I visited the emergency service that the nuclear plant operators run jointly. They need a truck-mounted remote manipulator: a road truck with a long arm, worked from a distance, that clears wreckage and recovers waste where nobody may stand. They want two a year.

**Loads.** 1,500 kg slung from a hook, or 400 kg gripped, one at a time, 11 m from the arm's slewing axis at any bearing. It must reach over walls and down into openings. The usual gripped load is a full 200-litre open-head drum, 585 mm across and 880 mm high, taken by its rim and carried upright. It must also take loose pieces up to 100 mm thick.

**Truck.** It is their standard three-axle crew-cab truck, about 10 t, with 4,700 + 1,350 mm axle spacing. The frame is 882 mm over its rails with its top at 1,100 mm. The cab roof is at 2,950 mm and may be altered. There is 24 V and a power take-off with an SAE C pump flange.

**Road and site.** Road limits are 2.5 m wide, 4.0 m high and 12 m long. Total mass is at most 29 t, under permit. At work it may stand on a strip 6 m wide.

**Control.** The operator is out of sight and needs two different views of the work. Radio is normal, with a second way if it fails. A stop or a loss of power must not drop or release the load.

**Environment.** Radiation, dust and rain, then hosing down. Nobody wants to grease it on site.

**Price.** No more than 1.5 million euros each, without the truck.

**Our shop.** We are a steel fabricator with a small machine shop. The mill travels 1.2 m, and the lathe takes work about 700 mm long.

## Design

**An arm that folds under 4 metres**

The arm must reach 11 m, yet travel on a truck under 4.0 m high. A telescopic boom would reach, but it is straight and cannot go over a wall and down behind it. I choose a folding boom with parallel joints.

Two equal halves fail for any reach, because the outer half folds back exactly to the shoulder, into the turret. So the first section is long, 7,600 mm, and puts the elbow over the truck's nose. Beyond it come 1,580, 1,650 and 1,000 mm to the last parallel pivot, then the wrist. Folded back, all this ends ahead of the turret.

The shoulder sits 500 mm behind the slewing axis and 3,200 mm up. On the road the boom lies 3° up on two rubber pads. Its highest point is the wall above the elbow: 3,200 + 7,384 × sin 3° + 398 × cos 3° = 3,984 mm. Over the cab the folded sections hang to about 2,704 mm, below its roof, so the roof gets a well with its floor at 2,660 mm.

**What each joint must hold**

The hook pin reaches 12,710 mm from the shoulder, so 1,500 kg makes 14.7 kN × 12.71 m = 187 kNm there. The boom, at an estimated 5.2 t, adds about 330 kNm. With the arm straight and level, need against rating at 300 bar is:

- shoulder: 517 against 650 kNm
- elbow: 125 against 174 kNm
- knuckle: 75 against 103 kNm
- fork: 35 against 53 kNm
- wrist tube: 14 against 20 kNm

Two cylinders of 125 mm bore push the boom directly. With the boom level their lever is 0.934 m: 2 × 368 kN × 0.934 m = 688 kNm. A bore of 100 mm would give 440 kNm and fail.

Elbow, knuckle and fork each travel 180°. A cylinder on a plain lever passes dead centre before that, so each gets a pair of guide links and a pair of thrust links that meet at the rod's eye. The elbow's links are 1,150 mm long, as far as our mill can bore. The wrist tube turns on two bought vane actuators of 10 kNm each.

**Two beams with a cylinder between them**

One wide box would stand in the way of the elbow's linkage: as the arm folds, the rod's eye moves from about 858 mm below the boom's axis to 75 mm above it. Two box sections of 406 × 152 × 9.5 mm leave 590 mm between them for the 229 mm barrel.

Just beyond the lift cylinders the bending moment is about 290 kNm. Over 1.94 × 10⁶ mm³ for both beams that is 150 MPa. The elbow cylinder's full push adds 942 kN / 20,100 mm² = 47 MPa, and about 24 MPa more in bending, as its foot lies 50 mm above the beams' axis. Together that is 221 MPa of S355's 355. Nearer the elbow the cylinder's line runs some 0.6 m below the axis and bends the beams the other way; this, sideways bending and the welds' fatigue have to be worked out before release. Stronger steel would be no stiffer and would cost more, so the price aim settles S355 for the whole boom. Nearer the shoulder the bending falls, and two legs only 76 mm wide carry on.

**Standing on five feet**

With 1.25 times the load to one side, load and boom tip with about 38 t·m about the feet. The rest of the machine holds with 20.3 t × 2.29 m = 46 t·m. Feet only 1.9 m from the middle would give 39 against 40 t·m, and fail. Four legs therefore fold down to feet 4,580 mm apart, each worked by a 200 mm cylinder.

The front feet must stand behind the cab, which is too far back for work over the bonnet. A fifth foot on the bumper takes that case. It carries an estimated 43 kN, and its valve limits it to 63 kN to spare the truck's frame.

**A slewing ring on seats we cannot mill**

The ring's bolt circles are 1,300 and 1,040 mm, on weldments too large for our mill. Sending the weldments out for facing costs money on every machine. Instead the ring is bedded in 5 mm of epoxy grout on both faces. There are two drives, geared 115 × 140/16 = 1,006 to 1. One turns the turret with 60 kNm, while the other takes up the backlash. With the truck 1° out of level, boom and load need about 8 kNm.

**Wrist, hook and drum**

The hook hangs on the wrist's roll axis, so a slung load puts no torque on the roll. The hand sits beside it and need not come off. Roll, pitch and tool roll are bought helical actuators of 7, 3.6 and 1.7 kNm. A 400 kg piece held straight out, 0.73 m from the pitch axis, needs 2.9 kNm before the hand's own weight.

Friction alone is a poor way to hold a drum. One finger has a lip under the rim and a curved shoe on the upper hoop. The shoe takes 3.9 kN × 0.29 / 0.216 = 5.2 kN, against a grip of 73 kN / 2 × 30/130 = 8.4 kN a jaw. Parallel links keep the jaws square.

For loose pieces there is a second pair of fingers, without lip or shoe. Grooves milled both ways across their jaws leave teeth, hardened to about 55 HRC. The pair rides bolted to the tail, beside the radio.

**Two views**

Cameras on the sides of section 3, 215 mm from its middle, would look at the fork, which is 242 mm half wide. Each rides instead on a 1,390 mm arm that swings out. An electric stay keeps its head in line as the arm moves.

**Oil, current and stopping**

The pump gives 120 L/min. Raising the boom at 1.5°/s takes up to 37 mm/s × 24,500 mm² = 54 L/min, where the cylinders' lever is longest. Oil, current and video pass a rotary union in the ring. At the shoulder the hoses run over a bar near the axis, so their length holds as the boom rises.

Holding valves sit on the cylinders, the slew drives have spring brakes, and the gripper has its own check valve. A stop drops valve and camera-motor power but leaves the gripper shut and the pictures on. Control is by radio, or by cable from a reel at the rear.

**Making and assembling two a year**

At this volume nothing earns a die or a mould. Plate is laser- or plasma-cut, box section is sawn, and hubs are turned, welded in and then bored in line. The two long shafts exceed the lathe, so they are sawn from hardened bar and ground. The boom's pivots and links run on PTFE-lined bearings and bushes, without grease.

The pump goes on the truck first, then subframe, legs, ring and turret. The boom follows section by section, then wrist, gripper, cameras and hoses. Most pivot pins have a locknut and can be drawn for service.

**Check against the brief**

- Load and reach: met by calculation for reach, joints and standing, not yet for the boom's strength. Hook 12.2 m, grip 12.8 m straight out or 12.0 m with a drum upright; about 12.1 m for the hook over the cab, where the boom must clear its rest. A load test is still due.
- Over walls and down into openings: met in kind, as in work the elbow folds 165° and the knuckle 140°.
- Drum by its rim: met, upright only. Held out level it needs about 4.4 kNm of the pitch axis's 3.6.
- Pieces 100 mm thick: met in size, with the toothed fingers. The drum's pair opens 126 mm over the lip, but long pieces wider than about 150 mm meet its curved shoe before the lip. The toothed pair has neither, and opens 2 × (12 + 130 × sin 25°) = 134 mm. Its grip is to be tested: 400 kg held by friction alone needs a coefficient of 3.9 / (2 × 8.4) = 0.23. Smooth steel, once oily, gives only about 0.1, hence the teeth. The fingers are changed by hand, so the arm must first come back from the danger area, be hosed down and be measured for radiation.
- Width: 2,500 mm with nothing in hand, once the platform's outer leaf is unbolted. That is met only on paper: the tail must become narrower by its welding tolerance.
- Height: met at 3,984 mm, with only 16 mm in hand; to be measured on the finished truck.
- Length: met, just under 10 m of 12 m.
- Mass: 25.5 t estimated of 29 t, met; to be weighed.
- Strip: met, 5,180 mm of 6,000 mm over the foot plates.
- Truck interfaces, two views, second control way: met, with subframe rails 882 mm over, an SAE C pump flange and 24 V; a camera on each side; and the reel's cable.
- Holding on a stop or power loss: provided on every load-bearing axis; to be tested.
- Dust, rain, hosing down and radiation: to be tested. PTFE ages under radiation, so the buyer must name the dose, and liners, seals and electronics be chosen for it.
- No greasing on site: met at the boom's pivots and links. The bought cylinders have lined bushes in their eyes. The slewing ring and its teeth, the outriggers' foot pins and the gripper's crosshead still need grease, at the depot; whether that lasts through a mission is to be tested.
- Price: not costed; quotes and shop hours have to be summed against the 1.5 million euros. S355, grouted seats and bought cylinders and actuators serve it.

Weak spots:

- The elbow guide links' outer bushes see about 139 MPa at 300 bar, of 140 allowed as they swing, but 162 at the 350 bar peak. They need to be wider, or the elbow's pressure limited lower.
- The last 15° of each fold is weaker and only for stowing.
- The controller must keep the wrist off the other sections. Its limits for this have still to be worked out and tried.

One more bars release: a fall from the platform is 1.9 m, and only its outer side is guarded. There a rail stands 1,100 mm high, with a knee rail so that nobody slips through under it, and both come off with the outer leaf. Its edge there still lacks a toe board 100 mm high, so a tool can be kicked off on to somebody below. The other open sides need all of this, and the platform needs a ladder; how these come off for the road, and how the ladder clears the deck as the turret slews, has to be worked out.

I have drawn neither these further rails and toe boards nor the ladder in the model that follows, and I release no machine without them.

design.py (build123d, millimetres) builds the pieces and their assembly, and ends with product, the parts list, where each made piece names the folder of its shop programs. Its other words: bodies: what moves as one, the first standing still; joins: how the copies of a body hold; joints: a tree, each at 0 in the pose drawn; loops: pins that close a linkage; couples: gears, screws, belts and cables; cables: drawn only; order: each copy with the way it comes from, and how far; show: about six seconds of the product at work; tube: a soft hose that may be pinched shut; yearly: how many are made in a year; spec: the ratings, loads, sizes and flows of such a product; drives: what moves each axis; tools: tool points with their payload. Part 1 of 6:

FILE: design.py
"""Truck-mounted remote manipulator: truck on outriggers, slewing turret, folding boom, wrist, gripper and two camera heads."""

import cmath
import math
from collections import defaultdict, namedtuple
from functools import cache

from build123d import *


T3, T5, T6, T8, T10, T13, T16, T19, T25, T38 = 3.04, 4.76, 6.35, 7.94, 9.53, 12.7, 15.88, 19.05, 25.4, 38.1
GAP = 0.1  # root gap of a plate that is set between two others
SLEEVE_GAP = 0.3  # a welded boss in its cut hole, on the diameter
PIN_PLAY, CLIP_PIN_PLAY, BEARING_PLAY, GROUND_OFF = 0.06, 0.04, 0.02, 0.05  # come off the pins: in bushes, in reamed holes, in bearings, and what is ground off a bought shaft
LUG_PLAY, SQUARE_PLAY = 1, 0.15  # a pin in a laser-cut hole of the outriggers; a square shaft in its socket
PRESS, TIGHT, DOWEL_FIT = 0.04, 0.08, 0.02  # interference on the diameter: of bearings, drive pins and the resolvers' tolerance rings; of the spindle's gear; of dowels
BUSH_PRESS, BUSH_OVER = 0.06, 0.1  # a bush's interference, and how much its bore is over size as supplied; pressing it in takes 0.06 of that
SIDES = (1, -1)

# Pose, in degrees. A folding joint is 0 when straight, and folds toward the belly.
AZIMUTH, ELEVATION = 221.5, 25
ELBOW_FOLD, KNUCKLE_FOLD, FORK_FOLD, TUBE_PITCH = -89, -4, -1, -5
ELBOW_RANGE, KNUCKLE_RANGE, FORK_RANGE = (-180, 0), (-155, 25), (-180, 0)  # the knuckle stretches past straight, as the elbow's links stand in the way of a full fold
WRIST_ROLL, WRIST_PITCH, TOOL_ROLL = 15, -15, 7
ARM_SWEEP, ARM_RANGE, DRUM_TURN = {1: 46, -1: 15}, (-10, 70), 230
CAMERA_PAN, CAMERA_TILT = {1: -40, -1: 25}, {1: 40, -1: 45}
# On the road the boom points ahead, the elbow is folded fully, the knuckle lays the wrist level, and the camera arms are swept right in
STOW_ELEVATION = 3

# Truck: x across, y forward from the slewing axis
AXLES, TYRE_D, TYRE_W, RIM_D = (-50, 1300, 6000), 1100, 300, 508
WHEEL_FACE, WHEEL_OFFSET, WHEEL_DISC = 915, 165, 12
FRAME_X, FRAME_TOP, FRAME_DEPTH, FRAME_Y = 390, 1100, 280, (-1450, 7000)
CAB_BACK, CAB_FRONT, CAB_ROOF, CAB_HALF, CAB_SILL, BONNET_TOP = 4000, 6080, 2950, 1200, 880, 1950
ROOF_WELL, WELL_FLOOR = [(850, CAB_BACK), (400, 5450), (400, CAB_FRONT)], 2660  # the folded boom and its camera arms lie in it
DOORS, SIDE_PANE, SIDE_PANE_Z, REAR_PANE, REAR_PANE_Z, SCREEN, GLASS = (4560, 5360), (600, 560), 2300, (1760, 300), 2460, (2050, 600), 12
SCREEN_RAKE, SCREEN_RISE, PANE_ROOM = 13, 360, 2
BEACON_AT, HEADLAMP_AT = (900, 4900), (850, 950)
PTO, PUMP_BOLTS = (170, 4300, 930), 114.5  # SAE C four-bolt flange, 127 pilot
FRAME_WEB, BUMPER, BUMPER_Z, CROSS_MEMBERS = 10, (140, 260), 950, (-1380, 1000, 2300, 4800, 6800)  # rails and bumper are pressed channels
BUMPER_FACE = FRAME_Y[1] - FRAME_WEB + BUMPER[0]
# A stabiliser on the bumper is the fifth foot, which the boom needs to work over the cab: bore, rod and outside; its foot's lift and drop from the floor
STABILISER, STABILISER_TRAVEL, STABILISER_Z, STABILISER_Y, STABILISER_FOOT = (100, 70, 120), (450, 200), (520, 1380), BUMPER_FACE + 75, (400, 60)
STABILISER_FLANGE, STABILISER_BOLTS = (280, 230, 12), (210, 150)

# Outriggers, in their own plane: x outward, y up
OUTRIGGER_Y, FRAME_GAP, FRAME_HEIGHT = (-1650, 2850), 144, 1600
FRAME_WAIST = FRAME_TOP - 45  # here the frames' legs bow outward, round a wide radius beside the truck's frame
LEG_PIVOT, JACK_PIVOT, LEG_LENGTH, TOE_HEIGHT, LEG_RANGE = (860, 470), (720, 905), 1470, 130, (-8, 95)  # a foot reaches nearly 200 below the tyres
LEG_DROP = -math.degrees(math.asin((LEG_PIVOT[1] - TOE_HEIGHT) / LEG_LENGTH))
LEG_INNER, LEG_KNEE, FOOT_SIZE, FOOT_SWING = FRAME_GAP - 1 - T25, (830, -215), 600, (-4, 20)
LEG_BELLY, LEG_TOP = [(150, -100), (LEG_KNEE[0], LEG_KNEE[1] + 20), (1320, -100)], (150, 430)
LEG_HOLE = (500, 15, 40)  # takes a shackle, to lift the leg by
OUTRIGGER_GRIP = 2 * (FRAME_GAP + T25 + T19)

# Subframe
RAIL, RAIL_Y = (101.6, 254, 9.525), (-2340, 3560)
RAIL_TOP, RAIL_OUT = FRAME_TOP + RAIL[1], FRAME_X + RAIL[0] / 2
STOP_Z = 1580  # the stop buttons on the side decks
SHEAR_Y, SHEAR_BOLTS, SHEAR_Z = (-1150, 620, 3300), 160, 960
PEDESTAL_HALF, PEDESTAL_END, PEDESTAL_TOP, SEAT_HALF = 600, -OUTRIGGER_Y[0] - FRAME_GAP - T25, 1690, 750
BULKHEADS, KEEL_Z, DECK_FRONT = (-1455, -610, 610, 1455), 1150, OUTRIGGER_Y[1] - FRAME_GAP - T25
# The outrigger frames run through unbroken, and the rails' lengths are welded to them all round
RAIL_LENGTH, TAIL_RAIL, FORE_RAIL = PEDESTAL_END + DECK_FRONT, OUTRIGGER_Y[0] - FRAME_GAP - T25 - RAIL_Y[0], RAIL_Y[1] - OUTRIGGER_Y[1] - FRAME_GAP - T25
RAIL_VENT = (RAIL_TOP - 50, 30)  # height and size of a hole in each frame, which vents the lengths between them
KEEL_WALL_Y = BULKHEADS[2] + 20  # the keel reaches past it, as a land for the weld
DECK_HALF, SIDE_DECK_Y, MUDGUARD_TOP = 1240, (-550, 1500), 1480
SKIRT_X = DECK_HALF - 40  # the stop buttons on the skirts stay inside the road width of 2,500
MUDGUARD = [(-1435, 760), (-1285, 1200), (-955, MUDGUARD_TOP), (955, MUDGUARD_TOP), (1285, 1200), (1435, 760)]
SIDE_DECK = [(PEDESTAL_HALF + GAP, PEDESTAL_TOP - T6 / 2), (SKIRT_X, PEDESTAL_TOP - T6 / 2), (SKIRT_X, MUDGUARD_TOP + T3 / 2)]
TAIL_Y, TAIL_DEPTH, TAIL_HALF, TAIL_TOP, TAIL_TIP = -2065, 180, 1250, 1730, 170
LIGHT_BEAM, LIGHT_BEAM_Y, TAIL_LAMP_X, BACK_LAMP_X, NUMBER_X = (76.2, 127, 9.525, 2100), -2290, 960, -460, -770
REST_TUBE, REST_PAD, REST_STUD, REST_CAP = (101.6, 101.6, 9.525), (100, 40), 16, (112, 130)  # the lift cylinders pass 41 outside the caps
REST_BAR_Z = 2450
HORN_PLAY, HORN = 4, (45, 150, 30)  # beside the cap; width, height and lead-in
Cabinet = namedtuple("Cabinet", "width length height")
TANK, RACK, COOLER, LOCKER = Cabinet(900, 1000, 440), Cabinet(520, 340, 620), Cabinet(260, 340, 700), Cabinet(520, 480, 210)
RADIO, REEL, VALVES, DESK = Cabinet(420, 300, 200), Cabinet(130, 300, 340), Cabinet(500, 280, 440), Cabinet(450, 350, 480)
JACK_VALVES, LID_LENGTH, LID_WAY = Cabinet(300, 200, 130), PEDESTAL_END - SEAT_HALF, 1300  # the valves stand on the outriggers' frames, away from the turret; their hoses leave the pedestal by its lids
TANK_AT, RACK_AT, COOLER_AT, LOCKER_X, LOCKER_Y = (0, 2130), (230, 3210), (-380, 3210), 920, (2420, 3290)
TANK_WAY, RACK_WAY, COOLER_WAY = (170, 2500), (170, 3210), (-295, 3210)  # hose holes in the decks
RADIO_AT, REEL_AT, FOOT_RIM = (130, 1550), (-260, 1550), 40

# Slewing ring and drives
MODULE, RING_TEETH, PINION_TEETH, PINION_SHIFT, BACKLASH = 10, 140, 16, 0.35, 0.3
GROUT = 5  # the ring's seats are too large for the mill, so it is bedded in epoxy on both faces
RING_Z, RING_FACE, RING_HEIGHT, RING_BORE, RACE_D = PEDESTAL_TOP + T38 + GROUT, 100, 128, 950, 1160
OUTER_CIRCLE, INNER_CIRCLE, RING_BOLTS, SOCKET_HOLE, FLOOR_HOLE = 1300, 1040, 30, 70, 160  # the two holes let a socket reach each bolt as the turret is slewed
MESH_RADIUS, DRIVE_ANGLE, ENCODER_ANGLE, ENCODER_CIRCLE = MODULE * (RING_TEETH + PINION_TEETH) / 2, 109, 75, 228
DRIVE_PILOT, DRIVE_HOLE, DRIVE_SEAT, DRIVE_CIRCLE, DRIVE_SCREWS = 200, 205, (270, 30), 236, 12
ECCENTRIC = 1.5  # of a drive's shaft in its spigot: the backlash is set by turning the drive in its seat
PINION_FACE, PINION_SHAFT = 90, 95
GUARD_R, GUARD_GAP, GUARD_NOTCH, GUARD_LUG, GUARD_CIRCLE = 890, 4, (31, 59), (70, 60), 1870  # two half guards close in ring and pinions; in degrees, where they stand on the corners of the ring's seat
UNION_Z, UNION_CIRCLE, UNION_BOSS, UNION_D, UNION_LUG, UNION_ARM_X = RAIL_TOP + T13, 260, (170, 30), 200, (35, 30), -290  # rotary union and slip ring

# Turret, in the plane of the boom: x outward, y up, z across
BASE_Z = RING_Z + RING_HEIGHT + GROUT
BASE_TOP, BASE_HALF, BASE_END = BASE_Z + T38, 880, 900
SHOULDER, LIFT_FOOT, LIFT_Z = (-500, 3200), (680, 2450), 560
CHEEK_BACK, CHEEK_FRONT, CHEEK_KNEE, CHEEK_NECK = -850, 350, 2300, 2900
VALVE_SHELF, VALVES_X, SIDE_SHELF, SIDE_SHELF_X, SHELF_SEATS = 2750, -290, 2480, 70, (620, 780, 930)
SAFETY_BLOCK, SAFETY_SCREWS, OIL_PORT = (110, 160, 90), (80, 130), (33, T25 + 20)  # under the shelf; the accumulator's port, M33 x 2, passes through into it
PLATFORM_X, PLATFORM_Z, HANDRAIL_HEIGHT, HANDRAIL_D, HANDRAIL_WALL, HANDRAIL_BEND = (-80, 895), (720, 1235), 1085, 44.45, 3.175, 100  # its top is 1,100 over the tread
KNEE_RAIL = (535, 60)  # height of its middle, and width
LEAF_Z, HANDRAIL_Z = (DECK_HALF, 1720), 1680  # the outer leaf is unbolted for the road
PLATFORM = [(PLATFORM_X[0], 85), (PLATFORM_X[0], T6 / 2), (PLATFORM_X[1], T6 / 2), (PLATFORM_X[1], 85)]
DESK_AT, DESK_STAND, DESK_BOLTS = (650, 930), (152.4, 203.2, 6.35, 430), 260
LEAF_BEARER_X, BEARER_WIDTH, BEARER_BOLTS, LEAF_BOLTS, DRIVER_CASE_Y = (-10, 825), 60, (760, 1180), (980, 1120), (2400, 2560)
BEARER_X = (LEAF_BEARER_X[0] + BEARER_WIDTH, LEAF_BEARER_X[1] - BEARER_WIDTH)

# Section 1: origin on the shoulder, x along the beams, y toward their back
BEAM, BOOM_LEG, BEAM_Z = (152.4, 406.4, 9.525), (76.2, 406.4, 9.525), 371
LEG_Z, BEAM_HALF, BEAM_IN, BEAM_OUT = BEAM_Z + BOOM_LEG[0] / 2, BEAM[1] / 2, BEAM_Z - BEAM[0] / 2, BEAM_Z + BEAM[0] / 2
LEG_X, BEAM_LENGTH, CAP_RIM, BAND_X, BAND = (230, 3300), 4365, 15, 5490, (30, 0.7)
SPLICE_X, STRAP_X = 2900, (2740, 3560)  # a slanted web leads each leg's inner wall over to its beam's, between two straps
ELBOW_AT, LIFT_HEAD, LIFT_EAR, GOOSENECK_Z, GOOSENECK_TAIL = (7600, -450), (3750, -320), 110, (314, 402.6), 1250
CROSS_X, CROSS_Y, HEAD_X = (1900, 3150, 3860), -178, 6150
HOSE_BRACKET, HOSE_BRACKET_X, HOSE_Y = (101.6, 127, 6.35, 110), 4950, -60
HOSE_Z = BEAM_IN - HOSE_BRACKET[0] / 2
HOSE_BAR, HOSE_BAR_AT = (50.8, 50.8, 3.175), (330, 125)  # the hoses are clipped to it; from the valve bank they come up behind the shoulder's axis, so that their way keeps its length
CROSS_WALL_X, CROSS_WALL_WAY = 3345, HOSE_Z - 18
CROSS_BACK_X, CROSS_TOP = (LEG_X[1] + 25, 3685), T10 / 2 - CROSS_Y  # the back is thick, as it carries the elbow cylinder's push across to the beams
HEAD_TOP, HEAD_HEIGHT = BEAM_HALF + T10, 185
HEAD_WALL_FOOT = 0  # the wall in front of the guide links reaches down between the beams, and hands their pull to the webs

# Sections 2 and 3 and the fork: origin on the root pivot, which lies off the belly
BACK, BELLY, SEAM, SEAM_GAP, HEEL = 342, 80, 120, 5, -280
LAP_BACK, LAP, LAP_SLOT = 354, (45, 80), [(100, 354), (205, 305), (205, 275), (110, 300)]  # section 3's back passes over section 2's, which enters a slot
LENGTH_2, LENGTH_3, TUBE_PIVOT = 1580, 1650, (1000, 250)
HALF_2, TOE_2, HALF_3, TOE_3, FORK_HALF = 278, 1.45, 215, 0.85, 242  # half widths at the root pivot, and how far the sides toe in
BACK_2, BACK_3 = 288, 250  # the backs overhang the sides
RIB_Z, EAR, BIG_EAR, LUG_EAR, PIN_WINDOW = 141, 115, 135, 90, 112
HOSE_HOLES = {2: (450, 280, 60), 3: (880, 280, 60)}
KNUCKLE_WALL_X, KNUCKLE_WALL_Y = LENGTH_2 - 93, (BELLY + 60, 195)  # ties the ribs, which hold the guide links, to the sides, which hold the pivot; its foot beside and over the links
THROAT_2, SIDE_2_KNEE = (300, BELLY - 30, 250), 700  # place and radius of the sides' corner ahead of the elbow; from the knee on, they deepen toward the knuckle
BELLY_2_X = (340, KNUCKLE_WALL_X + T19 / 2)  # the belly strips rise to the wall's foot, and close each rib and side to a box
BELLY_WAY_X, BELLY_WAY_Z, WALL_DRAIN = {-1: 940, 0: 1080}, 195, 30  # each row of hoses leaves that box by a hole of its own, and water by a notch in the wall
PRONG_BARREL, PRONG_Z, FORK_NOTCH = (266.7, 220), (112, 250), 440
PRONG_SLOT, PRONG_PEEP = (710, 240, 190, 36), (740, 300, 110, 30)  # slots in the outer and inner wall: place, length and width
FORK_BACK = TUBE_PIVOT[1] + PRONG_BARREL[0] / 2
FORK_CHIN, PRONG_ROOT = (290, -40), 430  # a rib's edge slants up from its chin under the thrust pin to the root of the prong
FORK_WALL_X, FORK_WALL_FOOT, SNIPE = 150, 95, 15  # the ribs end against the wall; its foot is over the links, and its cut corners clear the beads and let water out
FORK_WEB, WEB_INSET, WEB_Z = 240, 17, (RIB_Z + T19 + GAP, FORK_HALF - T13 - GAP)  # a web stands in from the slanted edge, which leaves a land for the weld
BUFFER, FRONT_BUFFER_X, SIDE_BUFFER, SIDE_BUFFER_AT = (170, 410, 85), 280, (150, 300, 75), (245, 230)

# Folding linkages, about the pivot with the joint straight: guide pin on the inner section, thrust pin on the outer
Linkage = namedtuple("Linkage", "guide_pin thrust_pin guide thrust foot")
ELBOW_LINKS = Linkage((-360, 740), (650, 260), 1150, 1150, (-3850, 500))  # the links are as long as the mill can bore
KNUCKLE_LINKS = Linkage((-180, 260), (255, -55), 580, 450, (-1772, 235))
FORK_LINKS = Linkage((-100, 275), (205, 30), 455, 365, (-1380, 225))
LINK_PIN, HUB_EAR, LINK_EAR, BUSH_D, BUSH_LENGTH, LINK_HUB_D, HUB_BORE, GUIDE_Z, THRUST_Z = 80, 70, 76, 90, 38, 120, 82.55, 52, 96
HUB_BUSH_LENGTH = 80
PIN_RIM, PIN_HEAD, KEEPER, KEEPER_OUT, KEEPER_PLAY = 12, 12, (10, 30), 11, 0.05  # a dowel beside each pin stands in a notch of its head, so that it cannot turn
NUT_THREADS, NODE_GROOVE = (75, 95), (14, 3)  # locknuts KMK15 and KMK19; width and depth of a set screw's groove
BOSS_D, BOSS_LENGTH, WIDE_GRIP, NARROW_GRIP = 127, 30, 332, 172

# Main pivots, on spherical plain bearings GE100, GE80 and GEZ400: pin; the bearing's outside, its widths inside and outside, and its ball; the hub's bore, its resolver seat and its outside
Pivot = namedtuple("Pivot", "pin bearing width race ball neck seat hub")
LARGE, SMALL = Pivot(100, 150, 70, 55, 130, 136, 146, 203.2), Pivot(80, 120, 55, 45, 105, 110, 118, 177.8)
INCH = LARGE._replace(pin=101.6, bearing=158.75, width=88.9, race=76.2, ball=146.5)  # the elbow's shaft is too long for the lathe, and keeps the size of its bar
HUB_Z, ELBOW_HUB_END, KNUCKLE_HUB_END, SHOULDER_HUB, RESOLVER_WIDTH = 137, 310, 216, 118, 24
BALL_PROUD, SHIM = 2, 2  # a laminated shim between each inner ring and its boss is peeled to take up the side play
HUB_GAP, SHOULDER_RESOLVER, SHAFT_LEAD, CAP_PLAY = BALL_PROUD + SHIM, 47, (0.4, 12), 0.5  # hub to boss; depth of that resolver's seat; the long shafts' lead-in; cap to boss
KNUCKLE_BOSS, CHEEK_BOSS, LIFT_SHAFT_D, CAP_CIRCLE, CAP_THREAD = (139.7, 35), (165.1, 36), 127, 60, 32
LIFT_BOSS, LIFT_SCREW = (165.1, 60), 16
CHEEK_IN, RESOLVER_Z = SHOULDER_HUB / 2 + HUB_GAP + 3, HUB_Z + 1

# Cylinders: bore, rod, outside, length between the eyes when shut, stroke, neck, half widths of the two eyes, pin of the rod eye
Ram = namedtuple("Ram", "bore rod outside shut stroke neck foot_eye rod_eye pin")
JACK = Ram(200, 100, 229, 1076, 720, 66, FRAME_GAP - 1, LEG_INNER - 1, LINK_PIN)
LIFT = Ram(125, 90, 146, 2602, 2150, 110, 55, 85, LIFT_SHAFT_D)
ELBOW_RAM = Ram(200, 100, 229, 2356, 1325, 125, 55, 51, LINK_PIN)
KNUCKLE_RAM = Ram(160, 90, 185, 1094, 738, 66, 135, 51, LINK_PIN)
FORK_RAM = Ram(150, 80, 175, 852, 498, 66, 135, 51, LINK_PIN)
RAM_CAP, RAM_PISTON, RAM_NOSE = 35, 70, 46  # end cap and piston; from the rod eye's bore to the gland, which takes the rest of the barrel, 95 or more

# Wrist: origin on the tube's pivot, x toward the hand
TUBE, TUBE_X, TUBE_FLANGE, TUBE_CIRCLE = (203.2, 9.525), (-520, 600), 260, 234
SLEEVE_D, SLEEVE_HALF, SLEEVE_SQUARE, SLEEVE_WAY, VANE_BORE = 127, 110, 70, 40, 32  # hoses and lead enter the tube along its pivot, through the hollow vane shafts and a hole in the sleeve
ROLL_FACE, CROSS_D, CROSS_LENGTH, CROSS_FLAT, CROSS_BORE, ROLL_CIRCLE, CONE_CIRCLE, CONE_LENGTH = 640, 250, 115, 110, 150, 116, 190, 70
CROSS_FLOOR, CONE_FLANGE, ROLL_SCREWS, SPINDLE_SCREWS, DOWEL, TOOL_THREAD = 25, 14, 10, 8, 16, 18
HOOK_PIN, HOOK_DROP = 55, 130  # from the cone to the hook's pin, and on to the middle of its bowl
BARREL_D, BARREL_BORE, BARREL_Z, BARREL_CIRCLE, BARREL_FLAT = 165.1, 130, (-90, 115), 148, 77
PILOT, BORE_CLEAR, BODY_CLEAR = 30, 2, 4  # an actuator sits in a short seat that is bored after welding; beyond it bore and body are this much smaller
CROSS_WAY, PORT_FLAT, PORT_Z, PORT_BLOCK, PORT_STEM = (70, 32), 78, 70, (50, 80, 50), (12, 22)  # the hoses' way out of the cross housing; seat, block and stems of the pitch valves
HUB_CIRCLE, PITCH_SHAFT = 52, 88
PITCH_AT, HAND_Z, PITCH_FACE, DOWEL_CIRCLE = (700, CROSS_FLAT + BARREL_FLAT), 232, 128, 76
HAND_X, HAND_SEAT, HAND_FLANGE, CASE_LENGTH, CASE_D, LOBE_D = (-105, 70), 122, 12, 100, 186, 108
UNION_HEIGHT = 135  # the rotary union's ports above the hand
CASE_FLOOR, GEAR_CASE_WALL, CASE_OPENING = 12, 10, 104
SPINDLE_FACE, SPINDLE_END, SPINDLE_D, SPINDLE_BORE, SPINDLE_FLOOR, SPINDLE_CIRCLE = 110, 335, 125, (82, 34), 100, 58
TOOL_CIRCLE, TOOL_DOWEL = 100, (8, 20)  # tool flange ISO 9409-1-100-6-M8, with a spring pin opposite its dowel for the torque
SPRING_PIN, SPRING_PIN_CIRCLE, TRANSFER = (12, 30, 2.5), 80, (20, 20)  # they take the torque of spindle, gripper and vane actuators, and give to the places of their holes; the socket for the gripper's oil
SENSE_MODULE, SENSE_TEETH, SENSE_FACE, SENSE_SEAT, SENSE_BACKLASH, SENSE_HUB = 2, (75, 40), 16, 110, 0.1, (22, 10)
SENSE_CENTRES = SENSE_MODULE * sum(SENSE_TEETH) / 2

# Gripper: origin on the tool flange, x toward the tips, y the way the jaws open
GRIP_BODY, GRIP_FLANGE, GRIP_CHEEK, CHEEK_GROOVE = (100, 220, 125), 20, (35.4, 51.4), (53, 21)  # a groove in each cheek clears a screw of the flange
GRIP_PIVOT_X, CRANK_Y, LINK_Y, GRIP_LINK, CRANK_ARM, LINK_R = 75, 52, 94, 130, 30, 18.5
FINGER_LENGTH, FINGER_THICK, JAW_FACE, JAW, GRIP_PIN, DRIVE_PIN, DRIVE_END = 212, 38.1, 20, (45, 8), 20, 24, 16
PIN_BUSH, CLIP, CLIP_GROOVE = (23, 15), (15, 29, 1.5), 1.6  # in links, cranks and camera arms: outside and length; E-clip DIN 6799 15: groove, outside and thickness
CROSSHEAD, ROD_FLATS, ROD_THREAD, ROD_HOLE = (30, 36), (21, 8), 26, 16.5  # its nose and half width; flats on the piston rod sit in its groove, and an M16 screw draws the two together
LIP, LIP_RELIEF = (218, 8), 10.4  # place and height of the lip under a drum's rim
TOOTH, SPARE_FINGERS = 6, [(440, 1600), (720, 1600)]  # pitch of the teeth on the fingers for loose pieces, which ride on the tail
SPARE_BOLTS = [(x, z + y) for x, z in SPARE_FINGERS for y in (0, LINK_Y - CRANK_Y)]
GRIP_OPEN, GRIP_SHUT = 25, -5
DRUM_D, DRUM_HEIGHT, DRUM_RIM, DRUM_RING, DRUM_HOOPS = 585, 880, 21, 64, (290, 600)
HOOP_R, SHOE, SHOE_PLAY = DRUM_D / 2 + 8, (56, 100), 1  # a curved shoe on the rim finger bears on the drum's upper rolling hoop: its angle and height
SHOE_X = LIP[0] + DRUM_HEIGHT - DRUM_RING - DRUM_HOOPS[1]

# Camera arms, in section 3, and camera heads
ARM_TUBE, ARM_LENGTH, ARM_AT, STRUT_AT, STRUT_LUG, CLEVIS_REACH, CLEVIS_BOLTS = (50.8, 76.2, 3.175), 1390, (270, 225), (1250, 272.5), 350, 63, 140
CLEVIS_GRIP, STRUT_EYE, ARM_END, ARM_HUB, HEAD_PIN = 95, 16, 32, (31.75, 78), (40, 18)  # a bushed hub is welded through the arm at each of its three pins; the collar of the head's pin
# A thin electric cylinder under each arm keeps the head in line with the section as the arm sweeps: its foot on the arm, its pin on the head's bracket, its length when shut and its stroke
STAY_FOOT, STAY_PIN, STAY_SHUT, STAY_STROKE, STAY_D, STAY_SCREW, STAY_LUG = (1000, -100), (80, 35), 340, 118, 29, (10, 30), 70
CLEVIS = [(-(CLEVIS_GRIP - T8) / 2, 90), (-(CLEVIS_GRIP - T8) / 2, T8 / 2), ((CLEVIS_GRIP - T8) / 2, T8 / 2), ((CLEVIS_GRIP - T8) / 2, 90)]
HOSE_CLIP, HOSE_CLIPS = (12, 15, 22), [(620, 165), (840, 165)]  # along each side of section 3 they hold the strut's hose: its diameter, the clip's width, and from bolt to hose
HEAD_LEAN, BRACKET_KNEE, PAN_REACH = 22, 135, 58
HEAD_BRACKET = [(-40, T6 / 2), (BRACKET_KNEE, T6 / 2), (BRACKET_KNEE + 105 * math.sin(math.radians(HEAD_LEAN)), T6 / 2 + 105 * math.cos(math.radians(HEAD_LEAN)))]
YOKE_INNER, YOKE_WIDTH, YOKE_LENGTH, TILT_X, SHAFT_GAP, MOTOR_BOLTS, MOTOR_SHAFT = 200, 106, 430, 360, 8, 50, 16
PAN_RING, PAN_CIRCLES, PAN_PROUD, PAN_SINK = (95, 35, 15), (83, 45), 2, 7  # a crossed roller ring carries each head
PAN_DROP, TILT_SHOULDER, ARM_TIES = 2 * T6 + PAN_RING[2] + PAN_PROUD, T6 + SHAFT_GAP, (560, 880)
CRADLE_HALF, CAMERA = YOKE_INNER / 2 - SHAFT_GAP - T6 / 2, (220, 130, 140)
CRADLE = [(-CRADLE_HALF, 35), (-CRADLE_HALF, -CAMERA[1] / 2 - T6 / 2), (CRADLE_HALF, -CAMERA[1] / 2 - T6 / 2), (CRADLE_HALF, 35)]
CASE, CASE_WALL, CASE_SCREWS, CASE_COUNTERBORE, GLAND_Y, GLAND_LENGTH = (400, 106, 60), 5, (384, 90), 26, 22, 24  # two entries in each end, one for each cable
CASE_POCKET, SEAL_LAND, SEAL_CORD, SEAL_GROOVE = (366, 90, 10), 4, 3, (3.5, 2)  # a sponge cord, squeezed by a third: it is too soft to bow the plate under the case
BOARD, BOARD_THICK, BOARD_CORNER, BOARD_HOLES, BOARD_PLUGS, BOARD_SEATS, BOARD_BOSS, BOSS_ACROSS = (100, 70), 1.6, 2, (92, 62), 42, (-115, 115), 5, 7

# ---------------------------------------------------------------- sketches and features that many pieces share

Ear = namedtuple("Ear", "x y r")
PITCHES = {3: 0.5, 4: 0.7, 5: 0.8, 6: 1, 8: 1.25, 10: 1.5, 12: 1.75, 16: 2, 20: 2.5, 24: 3}
CLEAR = {3: 3.4, 4: 4.5, 5: 5.5, 6: 6.6, 8: 9, 10: 11, 12: 13.5, 16: 17.5, 20: 22, 24: 26}
LOW, HIGH = (Align.CENTER, Align.CENTER, Align.MIN), (Align.CENTER, Align.CENTER, Align.MAX)
LEVEL, CROSS = Rot(-90, 0, 0), Rot(0, 90, 0)  # turn a piece's z to y, or to x


def turn(degrees):
    return cmath.exp(1j * math.radians(degrees))


def xy(point):
    return point.real, point.imag


def polar(diameter, count, first=0):
    return [xy(diameter / 2 * turn(first + k * 360 / count)) for k in range(count)]


def corners_of(width, height, centre=(0, 0)):
    return [(centre[0] + a * width / 2, centre[1] + b * height / 2) for a in SIDES for b in SIDES]


def sized(diameter, points):
    return [(*point, diameter) for point in points]


def outline(*corners):
    """An anticlockwise outline through sharp corners (x, y), rounded corners (x, y, radius), and round an Ear's centre."""
    centres = [complex(*c[:2]) for c in corners]
    radii = [c.r if isinstance(c, Ear) else 0 for c in corners]
    normals = []
    for k, centre in enumerate(centres):
        run = centres[k] - centres[k - 1]
        lean = (radii[k - 1] - radii[k]) / abs(run)
        normals.append(run / abs(run) * complex(lean, -math.sqrt(1 - lean**2)))
    bends = []
    for corner, centre, radius, before, after in zip(corners, centres, radii, normals, normals[1:] + normals[:1]):
        swing = cmath.phase(after / before)
        if radius:
            swing %= math.tau
        elif len(corner) == 3:
            radius = math.copysign(corner[2], swing)
            centre -= radius * before * cmath.exp(0.5j * swing) / math.cos(swing / 2)
        bends.append([xy(centre + radius * before * cmath.exp(1j * swing * share)) for share in (0, 0.5, 1)])
    with BuildSketch() as sketch:
        with BuildLine():
            for last, bend in zip(bends[-1:] + bends, bends):
                Line(last[2], bend[0])
                if bend[0] != bend[2]:
                    ThreePointArc(*bend)
        make_face()
    return sketch.sketch


def symmetric(*half):
    """An outline that is symmetric about x, from its corners at negative y in the order of rising x."""
    return outline(*half, *[type(c)(c[0], -c[1], c[2]) if isinstance(c, Ear) else (c[0], -c[1], *c[2:]) for c in half[::-1] if c[1]])


def upright(*half):
    """An outline that is symmetric about y, from its corners at positive x, bottom first."""
    return outline(*half, *[type(c)(-c[0], c[1], c[2]) if isinstance(c, Ear) else (-c[0], *c[1:]) for c in half[::-1]])


def oblong(x0, x1, y0, y1, *radius):
    return outline((x0, y0, *radius), (x1, y0, *radius), (x1, y1, *radius), (x0, y1, *radius))


def panel(width, height, *radius):
    return oblong(-width / 2, width / 2, -height / 2, height / 2, *radius)


def disc(diameter):
    with BuildSketch() as sketch:
        Circle(diameter / 2)
    return sketch.sketch


def d_shape(diameter):
    """The section of a gearmotor's shaft, with its flat."""
    with BuildSketch() as sketch:
        Circle(diameter / 2)
        with Locations((diameter - 2, 0)):
            Rectangle(diameter, diameter, mode=Mode.SUBTRACT)
    return sketch.sketch


def teeth(module, count, shift=0.0, backlash=0.0):
    """A spur gear's outline at 20 degrees, with a tooth on +x."""
    pitch, pressure = module * count / 2, math.radians(20)
    base, root, tip = pitch * math.cos(pressure), pitch - module * (1.25 - shift), pitch + module * (1 + shift)
    involute = lambda angle: math.tan(angle) - angle
    thick = (module * (math.pi / 2 + 2 * shift * math.tan(pressure)) - backlash) / (2 * pitch) + involute(pressure)
    half = lambda r: math.degrees(thick - involute(math.acos(min(base / r, 1))))
    start, fillet = max(base, root), math.degrees(0.3 * module / root) if count < 30 else 0
    radii = [start + (tip - start) * share for share in ((0, 0.1, 0.25, 0.5, 0.75, 1) if count < 30 else (0, 0.5, 1))]
    edges = []
    for k in range(count):
        spot = lambda r, way, tooth=k, flare=0: xy(r * turn(tooth * 360 / count + way * (half(r) + flare)))
        for way in SIDES:
            flank = [spot(r, way) for r in radii]
            edges.append(Edge.make_spline(flank) if count < 30 else Edge.make_three_point_arc(*flank))
            if fillet:
                edges.append(Edge.make_three_point_arc(spot(root, way, k, fillet), spot(root + 0.3 * (start - root), way, k, 0.35 * fillet), flank[0]))
            elif start > root:
                edges.append(Edge.make_line(spot(root, way), flank[0]))
        edges.append(Edge.make_three_point_arc(spot(tip, -1), spot(tip, 0), spot(tip, 1)))
        edges.append(Edge.make_line(spot(root, 1, k, fillet), spot(root, -1, k + 1, fillet)))
    return Face(Wire(edges))


def slot(x, y, length, width):
    with BuildSketch() as sketch:
        with Locations((x, y)):
            SlotOverall(length, width)
    return sketch.sketch


def plate(edge, thickness, holes=(), windows=()):
    """A flat piece about z = 0, with round holes (x, y, diameter) and windows of any shape."""
    with BuildPart() as part:
        with BuildSketch():
            add(edge)
            for window in windows:
                add(window, mode=Mode.SUBTRACT)
            for diameter in sorted({hole[2] for hole in holes}):
                with Locations([hole[:2] for hole in holes if hole[2] == diameter]):
                    Circle(diameter / 2, mode=Mode.SUBTRACT)
        extrude(amount=thickness / 2, both=True)
    return part.part


def folded(path, thickness, width):
    """Sheet that is folded along the middle line path in x and y, at an inside radius of two thicknesses, and is width wide about z = 0."""
    points = [complex(*p) for p in path]
    ways = [(b - a) / abs(b - a) for a, b in zip(points, points[1:])]
    faces = {}
    for side in SIDES:
        faces[side] = [xy(points[0] + 0.5j * side * thickness * ways[0])]
        for point, before, after in zip(points[1:], ways, ways[1:]):
            swing = cmath.phase(after / before)
            corner = point + 0.5j * side * thickness * before * cmath.exp(0.5j * swing) / math.cos(swing / 2)
            faces[side].append((*xy(corner), thickness * (2 if side * swing > 0 else 3)))
        faces[side].append(xy(points[-1] + 0.5j * side * thickness * ways[-1]))
    return plate(outline(*faces[-1], *faces[1][::-1]), width)


def rolled(radius, thickness, first, angle, height):
    """Sheet on z = 0 that is rolled about z to that inside radius, anticlockwise from the first angle."""
    with BuildPart() as part:
        with BuildSketch(Plane.XZ.rotated((0, 0, first))):
            add(oblong(radius, radius + thickness, 0, height))
        revolve(axis=Axis.Z, revolution_arc=angle)
    return part.part


def turned(*profile):
    """A round piece about z, from its half section (radius, z)."""
    with BuildPart() as part:
        with BuildSketch(Plane.XZ):
            Polygon(*profile, align=None)
        revolve(axis=Axis.Z)
    return part.part


def ring(outside, bore, length, lead=1.0):
    """A ring on z = 0, with lead-in chamfers."""
    r, a = outside / 2, bore / 2
    return turned((a + lead, 0), (r - lead, 0), (r, lead), (r, length - lead), (r - lead, length), (a + lead, length), (a, length - lead), (a, lead))


def box_tube(width, height, wall, length):
    """Hollow section along z from 0."""
    with BuildPart() as part:
        with BuildSketch():
            RectangleRounded(width, height, 2 * wall)
            RectangleRounded(width - 2 * wall, height - 2 * wall, wall, mode=Mode.SUBTRACT)
        extrude(amount=length)
    return part.part


def blind_thread(size, depth, pitch=None):
    """The room of a blind tapped hole below z = 0, with the drill's run-out and point."""
    pitch = pitch or PITCHES[size]
    core, floor = (size - pitch) / 2, -depth - 3 * pitch
    return turned((0, 0), (0, floor - core * math.tan(math.radians(20))), (core, floor), (core, -depth), (size / 2, -depth), (size / 2, 0))


def dowel_seat(size, depth):
    """The room of a blind reamed hole below z = 0, with the drill's point."""
    r, core, floor = (size - DOWEL_FIT) / 2, size / 2 - 0.25, -depth - 0.5
    return turned((0, 0), (0, floor - core * math.tan(math.radians(20))), (core, floor), (core, -depth), (r, -depth), (r, 0))


def spring_pin_seat(depth):
    """The room of a blind drilled hole below z = 0, with the drill's point."""
    r = SPRING_PIN[0] / 2
    return turned((0, 0), (0, -depth - r * math.tan(math.radians(20))), (r, -depth), (r, 0))


def downward(z=0):
    """A plane at that height whose holes go up; x is kept."""
    return Plane((0, 0, z), x_dir=(1, 0, 0), z_dir=(0, 0, -1))


def feet_of(cabinet, centre=(0, 0)):
    return corners_of(cabinet.width + FOOT_RIM, cabinet.length - 2 * FOOT_RIM, centre)


def shifted(point, origin):
    return point[0] + origin[0], point[1] + origin[1]


def inside_face(half, toe, x):
    """How far a toed-in side plate's outer face lies from the middle at x."""
    return half - x * math.tan(math.radians(toe))


# ---------------------------------------------------------------- standard parts


@cache
def make_cap_screw(size, length):
    head, key = {3: (5.5, 2.5), 4: (7, 3), 5: (8.5, 4), 6: (10, 5), 8: (13, 6), 10: (16, 8), 12: (18, 10), 16: (24, 14), 20: (30, 17)}[size]
    with BuildPart() as part:
        Cylinder(head / 2, size, align=LOW)
        Cylinder(size / 2, length, align=HIGH)
        with BuildSketch(Plane.XY.offset(size)):
            RegularPolygon(key / 2, 6, major_radius=False)
        extrude(amount=-0.55 * size, mode=Mode.SUBTRACT)
    return part.part


@cache
def make_hex_bolt(size, length):
    flats, head = {8: (13, 5.3), 10: (16, 6.4), 12: (18, 7.5), 16: (24, 10), 20: (30, 12.5), 24: (36, 15)}[size]
    with BuildPart() as part:
        with BuildSketch():
            RegularPolygon(flats / 2, 6, major_radius=False)
        extrude(amount=head)
        Cylinder(size / 2, length, align=HIGH)
    return part.part


def make_frame_nut():
    with BuildPart() as part:
        with BuildSketch():
            RegularPolygon(15, 6, major_radius=False)
        extrude(amount=18)
        Cylinder(14, 24, align=LOW)
        Hole(10)
    return part.part


def make_shoulder_screw():
    """Its shoulder bears on z = 0."""
    size, length = STAY_SCREW
    with BuildPart() as part:
        add(turned((0, -13), (4, -13), (4, 0), (size / 2 - 0.02, 0), (size / 2 - 0.02, length), (8, length), (8, length + 7), (0, length + 7)))
        with BuildSketch(Plane.XY.offset(length + 7)):
            RegularPolygon(2.5, 6, major_radius=False)
        extrude(amount=-4, mode=Mode.SUBTRACT)
    return part.part


def make_set_screw(size, length):
    with BuildPart() as part:
        Cylinder(size / 2, length, align=HIGH)
        with BuildSketch():
            RegularPolygon(size / 4, 6, major_radius=False)
        extrude(amount=-size / 2, mode=Mode.SUBTRACT)
    return part.part


def make_dowel(size, length):
    return turned((0, 0), (0.4 * size, 0), (size / 2, 0.1 * size), (size / 2, length - 0.1 * size), (0.4 * size, length), (0, length))


def make_spring_pin():
    """As it sits, squeezed in its holes."""
    size, length, wall = SPRING_PIN
    r, bore = (size + PRESS) / 2, size / 2 - wall
    with BuildPart() as part:
        add(turned((bore, 0), (r - 0.6, 0), (r, 2), (r, length - 2), (r - 0.6, length), (bore, length)))
        Box(size, 1, length, align=(Align.MIN, Align.CENTER, Align.MIN), mode=Mode.SUBTRACT)
    return part.part


def make_clip(groove, outside, thickness):
    with BuildPart() as part:
        with BuildSketch():
            Circle(outside / 2)
            Circle(groove / 2, mode=Mode.SUBTRACT)
            with Locations((-outside / 2, 0)):
                Rectangle(outside, 0.85 * groove, mode=Mode.SUBTRACT)
        extrude(amount=thickness)
    return part.part


def make_plug(width, height, wall, *_):
    """For a box section that ends on z = 0."""
    with BuildPart() as part:
        extrude(panel(width, height, 2 * wall), amount=4)
        extrude(panel(width - 2 * wall + PRESS, height - 2 * wall + PRESS, wall + PRESS / 2), amount=-15)
        extrude(panel(width - 2 * wall - 8, height - 2 * wall - 8, wall), amount=-15, mode=Mode.SUBTRACT)
    return part.part


def make_locknut(thread, outside, width):
    with BuildPart() as part:
        add(turned((thread / 2, 0), (outside / 2, 0), (outside / 2, width - 4), (outside / 2 - 4, width), (thread / 2, width)))
        with PolarLocations(outside / 2, 4):
            Box(7, 8, width, align=LOW, mode=Mode.SUBTRACT)
    return part.part


def make_bush(length):
    return ring(BUSH_D + BUSH_PRESS, LINK_PIN + BUSH_OVER, length, 0.8)


def make_outer_ring(pivot):
    """Of a spherical plain bearing, about its middle."""
    with BuildPart() as part:
        Cylinder(pivot.bearing / 2, pivot.race)
        Sphere(pivot.ball / 2 + 0.05, mode=Mode.SUBTRACT)
    return part.part


def make_inner_ring(pivot):
    with BuildPart() as part:
        Sphere(pivot.ball / 2)
        Cylinder(pivot.bearing / 2, pivot.width, mode=Mode.INTERSECT)
        Hole(pivot.pin / 2)
    return part.part


def make_shim(pivot):
    return plate(disc(pivot.ball), SHIM, [(0, 0, pivot.pin + 0.5)])


def resolver_race(pivot, play):
    """The stepped track by which the rotor runs captive in the stator, from the bottom up."""
    r = (pivot.seat + pivot.pin) / 4 - 2 + play
    return [(r, 0), (r, 8 - play), (r + 3, 8 - play), (r + 3, RESOLVER_WIDTH - 8 + play), (r, RESOLVER_WIDTH - 8 + play), (r, RESOLVER_WIDTH)]


def make_resolver_stator(pivot):
    r = (pivot.seat + PRESS) / 2
    return turned((r - 0.5, 0), (r, 0.5), (r, RESOLVER_WIDTH - 0.5), (r - 0.5, RESOLVER_WIDTH), *resolver_race(pivot, 0.1)[::-1])


def make_resolver_rotor(pivot):
    r = (pivot.pin - GROUND_OFF - PRESS) / 2
    return turned(*resolver_race(pivot, 0), (r + 1, RESOLVER_WIDTH), (r, RESOLVER_WIDTH - 1), (r, 1), (r + 1, 0))


def make_barrel(ram):
    """Along x from its foot pin, with the block of holding valves and pressure sensors on its back."""
    end = ram.shut - ram.pin / 2 - RAM_NOSE
    room = (ram.neck + RAM_CAP, ram.neck + RAM_CAP + RAM_PISTON + ram.stroke + 2)
    with BuildPart() as part:
        with Locations(CROSS):
            add(turned((0, ram.neck), (ram.outside / 2 - 8, ram.neck), (ram.outside / 2, ram.neck + 8), (ram.outside / 2, end - 6), (ram.outside / 2 - 6, end), (ram.rod / 2 + 0.05, end),
                       (ram.rod / 2 + 0.05, room[1]), (ram.bore / 2, room[1]), (ram.bore / 2, room[0]), (0, room[0])))
        Box(ram.neck + 5, 90, 90, align=(Align.MIN, Align.CENTER, Align.CENTER))
        Cylinder(62, 2 * ram.foot_eye)
        Hole(LINK_PIN / 2)
        with Locations((450, ram.outside / 2 + 20)):
            Box(110, 54, 70)
    return part.part


def make_rod(ram):
    """Along -x from its eye, with the piston."""
    tail = ram.neck + RAM_CAP + 1 - ram.shut
    with BuildPart() as part:
        with Locations(CROSS):
            add(turned((0, tail), (ram.bore / 2 - 0.05, tail), (ram.bore / 2 - 0.05, tail + RAM_PISTON), (ram.rod / 2, tail + RAM_PISTON), (ram.rod / 2, -ram.pin / 2 - 18), (35, -ram.pin / 2 - 5), (0, -ram.pin / 2 - 5)))
        Cylinder(ram.pin / 2 + 24, 2 * ram.rod_eye)
        Hole(ram.pin / 2)
    return part.part


# ---------------------------------------------------------------- truck


def bumper_seat():
    """The middle of the bumper's face, z pointing ahead."""
    return Pos(0, BUMPER_FACE, BUMPER_Z) * LEVEL


def make_chassis():
    axle_z, width = TYRE_D / 2, RAIL[0]
    with BuildPart() as part:
        with BuildSketch(Plane.XZ.offset(-FRAME_Y[0])):
            with Locations([(side * FRAME_X, FRAME_TOP - FRAME_DEPTH / 2) for side in SIDES]):
                Rectangle(width, FRAME_DEPTH)
            with Locations((0, FRAME_TOP - FRAME_DEPTH / 2)):
                Rectangle(2 * (RAIL_OUT - FRAME_WEB), FRAME_DEPTH - 2 * FRAME_WEB, mode=Mode.SUBTRACT)
        extrude(amount=FRAME_Y[0] - FRAME_Y[1])
        with Locations([(0, y, FRAME_TOP - 110) for y in CROSS_MEMBERS]):
            Box(2 * RAIL_OUT - FRAME_WEB, 120, 180)
        # Gearbox with its power take-off, engine sump, propeller shaft and bumper
        with Locations((0, PTO[1], 830)):
            Box(560, 2300, 480, align=(Align.CENTER, Align.MIN, Align.CENTER))
        with Locations(Pos(0, (AXLES[0] + PTO[1]) / 2 + 50, 680) * LEVEL):
            Cylinder(50, PTO[1] - AXLES[0])
        with BuildSketch(Plane.YZ), Locations((BUMPER_FACE - BUMPER[0] / 2, BUMPER_Z)):
            Rectangle(*BUMPER)
            with Locations((-FRAME_WEB, 0)):
                Rectangle(BUMPER[0], BUMPER[1] - 2 * FRAME_WEB, mode=Mode.SUBTRACT)
        extrude(amount=CAB_HALF, both=True)
        with Locations(bumper_seat()), Locations(corners_of(*STABILISER_BOLTS)):
            Hole(CLEAR[20] / 2, 2 * FRAME_WEB)
        for y in AXLES:
            inner = WHEEL_FACE - (WHEEL_DISC if y < AXLES[2] else 0)
            hub = WHEEL_FACE + WHEEL_DISC
            for side in SIDES:
                with Locations(Pos(0, y, axle_z) * Rot(0, side * 90, 0)):
                    add(turned((0, 0), (230, 0), (200, 120), (80, 240), (80, 700), (205, 700), (205, inner), (140, inner), (140, hub), (195, hub), (195, hub + 14), (125, hub + 14), (105, hub + 170), (0, hub + 170)))
                    with Locations((0, 0, hub + 14)), PolarLocations(167.5, 10):
                        Box(28, 28, 30, align=LOW)
        # Leaf springs
        for y, half in (((AXLES[0] + AXLES[1]) / 2, 780), (AXLES[2], 800)):
            with BuildSketch(Plane.YZ.offset(FRAME_X - 45), Plane.YZ.offset(-FRAME_X - 45)):
                Polygon((y - half, 610), (y + half, 610), (y + half, 660), (y + 150, 830), (y - 150, 830), (y - half, 660), align=None)
            extrude(amount=90)
        for side in SIDES:
            with Locations([Pos(side * RAIL_OUT, y + way * SHEAR_BOLTS / 2, SHEAR_Z) * Rot(0, side * 90, 0) for y in SHEAR_Y for way in SIDES]):
                Hole(CLEAR[20] / 2, 2 * FRAME_WEB)
        with Locations(Plane(PTO, x_dir=(1, 0, 0), z_dir=(0, -1, 0))):
            Hole(63.5, 14)
            with Locations(corners_of(PUMP_BOLTS, PUMP_BOLTS)):
                Hole(6, 25)
    return part.part


def screen_plane():
    """The middle of the windscreen."""
    return Plane((0, CAB_FRONT - SCREEN_RISE * math.tan(math.radians(SCREEN_RAKE)), BONNET_TOP + SCREEN_RISE), x_dir=(-1, 0, 0), z_dir=(0, *xy(turn(SCREEN_RAKE))))


def pane_planes():
    sides = [Plane((side * CAB_HALF, y, SIDE_PANE_Z), x_dir=(0, side, 0), z_dir=(side, 0, 0)) for side in SIDES for y in DOORS]
    return {SIDE_PANE: sides, REAR_PANE: [Plane((0, CAB_BACK, REAR_PANE_Z), x_dir=(1, 0, 0), z_dir=(0, -1, 0))], SCREEN: [screen_plane()]}


def make_cab():
    """Crew cab with a well in its roof, bonnet, front wings and steps."""
    brow = CAB_FRONT - (CAB_ROOF - BONNET_TOP) * math.tan(math.radians(SCREEN_RAKE))
    wing = [(5400, CAB_SILL), (5580, 1380), (5800, 1490), (6350, 1490), (6700, 1060)]
    with BuildPart() as part:
        with BuildSketch(Plane.YZ):
            add(outline((CAB_BACK, 1400), (CAB_BACK + 130, 1400), (CAB_BACK + 130, CAB_SILL), wing[0], wing[1], wing[2], (CAB_FRONT, 1490), (CAB_FRONT, BONNET_TOP), (brow, CAB_ROOF, 200), (CAB_BACK, CAB_ROOF, 130)))
        extrude(amount=CAB_HALF, both=True)
        with BuildSketch(Plane.XZ):
            add(upright((CAB_HALF, 0), (CAB_HALF, CAB_ROOF, 200)))
        extrude(amount=-FRAME_Y[1], mode=Mode.INTERSECT)
        with BuildSketch(Plane.XY.offset(WELL_FLOOR)):
            add(upright(*ROOF_WELL))
        extrude(amount=CAB_ROOF, mode=Mode.SUBTRACT)
        with BuildSketch(Plane.XZ.offset(-5400)):
            add(upright((620, FRAME_TOP), (620, BONNET_TOP - 10, 180)))
        extrude(amount=5400 - FRAME_Y[1] + 20)
        for side in SIDES:
            with Locations(Plane.YZ.offset(side * 920)):
                add(folded(wing, 24, 640))
            with Locations((side * 1110, 4750, 670)):
                Box(240, 1200, 40)
                with Locations([(-side * 100, y, 0) for y in (-560, 0, 560)]):
                    Box(30, 50, 220, align=LOW)
            with BuildSketch(Plane.YZ.offset(side * CAB_HALF)):
                with Locations([(y, 2080) for y in DOORS]):
                    RectangleRounded(750, 1230, 70)
                    RectangleRounded(722, 1202, 56, mode=Mode.SUBTRACT)
            extrude(amount=-side * 10, mode=Mode.SUBTRACT)
            with Locations([(side * CAB_HALF, y - 240, 1880) for y in DOORS]):
                Box(50, 140, 30)
        with Locations((0, 5500, FRAME_TOP)):
            Box(2 * RAIL_OUT + 20, 3200, 400, align=HIGH, mode=Mode.SUBTRACT)
        # Radiator grille
        with Locations([(0, FRAME_Y[1] - 20, z) for z in range(1250, 1800, 90)]):
            Box(900, 40, 45, mode=Mode.SUBTRACT)
        for size, planes in pane_planes().items():
            with BuildSketch(*planes):
                RectangleRounded(*size, 60)
            extrude(amount=-GLASS, mode=Mode.SUBTRACT)
    return part.part


def make_pane(size):
    with BuildPart() as part:
        with BuildSketch():
            RectangleRounded(size[0] - 2 * PANE_ROOM, size[1] - 2 * PANE_ROOM, 60 - PANE_ROOM)
        extrude(amount=-GLASS)
    return part.part


def make_tyre():
    r, half = TYRE_D / 2, TYRE_W / 2
    tread = [point for z in (-75, -25, 25, 75) for point in ((r, z - 7), (r - 14, z - 7), (r - 14, z + 7), (r, z + 7))]
    wall = [(RIM_D / 2, 105), (RIM_D / 2 + 35, 105), (340, half - 10), (420, half), (r - 45, half - 10), (r, half - 35)]
    return turned(*[(a, -z) for a, z in wall], *tread, *wall[::-1])

def make_wheel():
    """About the middle of its rim; the disc lies at -z."""
    r, back = RIM_D / 2, 0.5 - WHEEL_OFFSET
    return turned((140, back), (215, back), (r - 6, -117), (r + 30, -117), (r + 30, -105), (r, -105), (r, 105), (r + 30, 105), (r + 30, 117), (r - 10, 117), (r - 14, -100), (210, WHEEL_DISC - WHEEL_OFFSET), (140, WHEEL_DISC - WHEEL_OFFSET))


def make_beacon():
    return turned((0, 0), (85, 0), (85, 30), (72, 34), (68, 130), (45, 165), (0, 175))


def make_headlamp():
    return turned((0, 0), (95, 0), (95, 25), (60, 42), (0, 48))


# ---------------------------------------------------------------- bought equipment


def cabinet(size, fins=0):
    """A box on z = 0 between two drilled foot rails."""
    with BuildPart() as part:
        with BuildSketch():
            RectangleRounded(size.width, size.length, 15)
        extrude(amount=size.height)
        chamfer(part.edges().group_by(Axis.Z)[-1], 8)
        Box(size.width + 2 * FOOT_RIM, size.length - FOOT_RIM, 8, align=LOW)
        with Locations(feet_of(size)):
            Hole(6)
        if fins:
            with Locations([(0, side * size.length / 2, size.height * (k + 1) / (fins + 1)) for k in range(fins) for side in SIDES]):
                Box(size.width - 60, 20, 0.5 * size.height / fins, mode=Mode.SUBTRACT)
        else:  # the seam of its lid
            with BuildSketch(Plane.XY.offset(size.height - 45)):
                Rectangle(size.width + 2, size.length + 2)
                RectangleRounded(size.width - 8, size.length - 8, 11, mode=Mode.SUBTRACT)
            extrude(amount=5, mode=Mode.SUBTRACT)
    return part.part


def make_oil_tank():
    with BuildPart() as part:
        add(cabinet(TANK))
        with Locations((-250, 330, TANK.height), (250, 330, TANK.height)):  # return filter and breather
            Cylinder(70, 60, align=LOW)
    return part.part


def make_stabiliser_barrel():
    """Upright over the floor at z = 0, with its flange toward -y and its valve block at +x."""
    (bore, rod, outside), (low, high), (width, height, thick) = STABILISER, STABILISER_Z, STABILISER_FLANGE
    room = high - RAM_CAP - RAM_PISTON - sum(STABILISER_TRAVEL) - 2, high - RAM_CAP
    with BuildPart() as part:
        with Locations((0, BUMPER_FACE - STABILISER_Y, BUMPER_Z)), Locations(LEVEL):
            Box(width, height, thick, align=LOW)
            Box(outside - 30, height, STABILISER_Y - BUMPER_FACE, align=LOW)
            with Locations(corners_of(*STABILISER_BOLTS)):
                Hole(CLEAR[20] / 2)
        add(turned((0, low), (outside / 2 - 6, low), (outside / 2, low + 6), (outside / 2, high - 8), (outside / 2 - 8, high), (0, high)))
        with Locations((outside / 2 + 25, 0, low + 180)):
            Box(70, 70, 130)
        add(turned((0, low), (rod / 2 + 0.05, low), (rod / 2 + 0.05, room[0]), (bore / 2, room[0]), (bore / 2, room[1]), (0, room[1])), mode=Mode.SUBTRACT)
    return part.part


def make_stabiliser_rod():
    """With its piston and its foot, whose ball joint is left out"""
    (bore, rod, _), (sole, ankle), top = STABILISER, STABILISER_FOOT, STABILISER_Z[1] - RAM_CAP - 1 - STABILISER_TRAVEL[0]
    return turned((0, 0), (sole / 2, 0), (sole / 2, 15), (rod, 35), (rod - 10, ankle), (rod / 2, ankle), (rod / 2, top - RAM_PISTON), (bore / 2 - 0.05, top - RAM_PISTON), (bore / 2 - 0.05, top), (0, top))


def make_oil_cooler():
    return cabinet(COOLER, fins=9)


def make_control_rack():
    return cabinet(RACK)


def make_locker():
    return cabinet(LOCKER)


def make_outrigger_valves():
    return cabinet(JACK_VALVES)


def make_radio_box():
    return cabinet(RADIO)


def make_cable_reel():
    axis = REEL.height / 2 + 20
    with BuildPart() as part:
        with Locations(Pos(0, 0, axis) * CROSS):
            r, half = REEL.height / 2, REEL.width / 2 - 10
            add(turned((0, -half), (r, -half), (r, 8 - half), (r - 50, 8 - half), (r - 50, half - 8), (r, half - 8), (r, half), (0, half)))
        with Locations([(side * (REEL.width / 2 - 6), 0, 0) for side in SIDES]):
            Box(12, 90, axis + 45, align=LOW)
        Box(REEL.width + 2 * FOOT_RIM, REEL.length - FOOT_RIM, 8, align=LOW)
        with Locations(feet_of(REEL)):
            Cylinder(CLEAR[10] / 2, 8, align=LOW, mode=Mode.SUBTRACT)
    return part.part


def make_valve_bank():
    """Eight proportional sections in two rows, each with its solenoid and hand lever."""
    with BuildPart() as part:
        add(cabinet(Cabinet(VALVES.width, VALVES.length, VALVES.height - 100)))
        with Locations((0, 0, VALVES.height - 100)), GridLocations(110, 150, 4, 2):
            Cylinder(24, 60, align=LOW)
            Cylinder(7, 100, align=LOW)
    return part.part


def make_control_desk():
    with BuildPart() as part:
        with BuildSketch(Plane.XZ):
            add(outline((-DESK.length / 2, 0), (DESK.length / 2, 0), (DESK.length / 2, DESK.height, 20), (30, DESK.height, 20), (-DESK.length / 2, DESK.height - 150, 20)))
        extrude(amount=DESK.width / 2, both=True)
        with Locations([(90, y, DESK.height) for y in (-20, 70, 160)]):  # joysticks
            Cylinder(14, 60, align=LOW)
        with Locations((90, -150, DESK.height)):
            Hole(11, 14)
        with Locations(downward()), Locations(corners_of(DESK_BOLTS, DESK_BOLTS)):
            Hole(5, 20)
    return part.part


def make_stop_button():
    return turned((0, -T6), (11, -T6), (11, 0), (30, 0), (30, 6), (14, 6), (14, 24), (28, 24), (28, 34), (18, 42), (0, 44))


def make_pump():
    with BuildPart() as part:
        Box(146, 146, 20, align=LOW)
        with Locations(corners_of(PUMP_BOLTS, PUMP_BOLTS)):
            Hole(CLEAR[12] / 2)
        Cylinder(63.5, 12, align=HIGH)
        with BuildSketch(Plane.XY.offset(20)):
            Circle(66)
            RectangleRounded(80, 220, 20)
        extrude(amount=300)
    return part.part


def bottle(diameter, height, size=20, length=T25):
    """A round vessel that stands on a stud."""
    r = diameter / 2
    return turned((0, -length), (size / 2, -length), (size / 2, 0), (35, 0), (35, 30), (r, 30 + r / 2), (r, height - r), (0.7 * r, height - 0.3 * r), (20, height), (20, height + 40), (0, height + 40))


def make_accumulator():
    return bottle(170, 760, *OIL_PORT)


def make_safety_block():
    """Its face lies on z = 0; the bleed valve's coil and the shut-off valve's knob stand on its back."""
    with BuildPart() as part:
        Box(*SAFETY_BLOCK, align=LOW)
        with Locations([(0, side * 30, SAFETY_BLOCK[2]) for side in SIDES]):
            Cylinder(20, 50, align=LOW)
        with Locations(corners_of(*SAFETY_SCREWS)):
            Hole(CLEAR[8] / 2)
        with Locations(downward()):
            Hole(OIL_PORT[0] / 2, OIL_PORT[1] - T25 + 4)
    return part.part


def make_pressure_filter():
    return bottle(110, 560)


def make_work_lamp():
    with BuildPart() as part:
        Cylinder(10, T25, align=HIGH)
        Cylinder(22, 40, align=LOW)
        with Locations(Pos(0, 0, 105) * CROSS):
            add(turned((0, -70), (45, -60), (80, 20), (80, 60), (0, 70)))
    return part.part


def lamp_on_stud(edge, depth):
    with BuildPart() as part:
        extrude(edge, amount=depth)
        chamfer(part.edges().group_by(Axis.Z)[-1], 10)
        Cylinder(4, 9, align=HIGH)
    return part.part


def make_tail_lamp():
    return lamp_on_stud(panel(170, 120, 20), 70)


def make_reversing_lamp():
    return lamp_on_stud(disc(125), 80)


def buffer(size):
    """A rubber block on its steel plate at z = 0, with two sunk screw holes along y."""
    with BuildPart() as part:
        Box(*size, align=LOW)
        chamfer(part.edges().group_by(Axis.Z)[-1], 8)
        with Locations([(0, side * (size[1] / 2 - 40), size[2]) for side in SIDES]):
            CounterBoreHole(CLEAR[8] / 2, 12, size[2] - T8)
    return part.part


def buffer_screws(size, centre=(0, 0)):
    return [shifted((0, side * (size[1] / 2 - 40)), centre) for side in SIDES]


def make_rest_pad():
    r, height = REST_PAD[0] / 2, REST_PAD[1]
    return turned((0, -T13), (REST_STUD / 2, -T13), (REST_STUD / 2, 0), (r, 0), (r, height - 4), (r - 4, height), (0, height))


def make_front_buffer():
    return buffer(BUFFER)


def make_side_buffer():
    return buffer(SIDE_BUFFER)


def make_drum():
    """Open-head steel drum with rolling hoops, a side bung and a recessed lid in its clamping ring."""
    r, top = DRUM_D / 2 - 6, DRUM_HEIGHT
    hoops = [point for z in DRUM_HOOPS for point in ((r, z - 14), (r + 14, z - 7), (r + 14, z + 7), (r, z + 14))]
    rim = r + 14
    with BuildPart() as part:
        add(turned((0, 15), (r - 6, 15), (r - 6, 0), (r + 7, 0), (r + 7, 20), (r, 26), *hoops, (r, top - DRUM_RING), (rim, top - DRUM_RING), (rim, top - 46), (rim - 6, top - 43), (rim, top - 40), (rim, top),
                   (rim - DRUM_RIM, top), (rim - DRUM_RIM, top - 62), (0, top - 62)))
        with Locations(Pos(r - 5, 0, 450) * CROSS):
            Cylinder(36, 18, align=LOW)
            Cylinder(27, 18, align=LOW, mode=Mode.SUBTRACT)
            Cylinder(27, 8, align=LOW)
            Box(12, 40, 15, align=LOW)
    return part.part
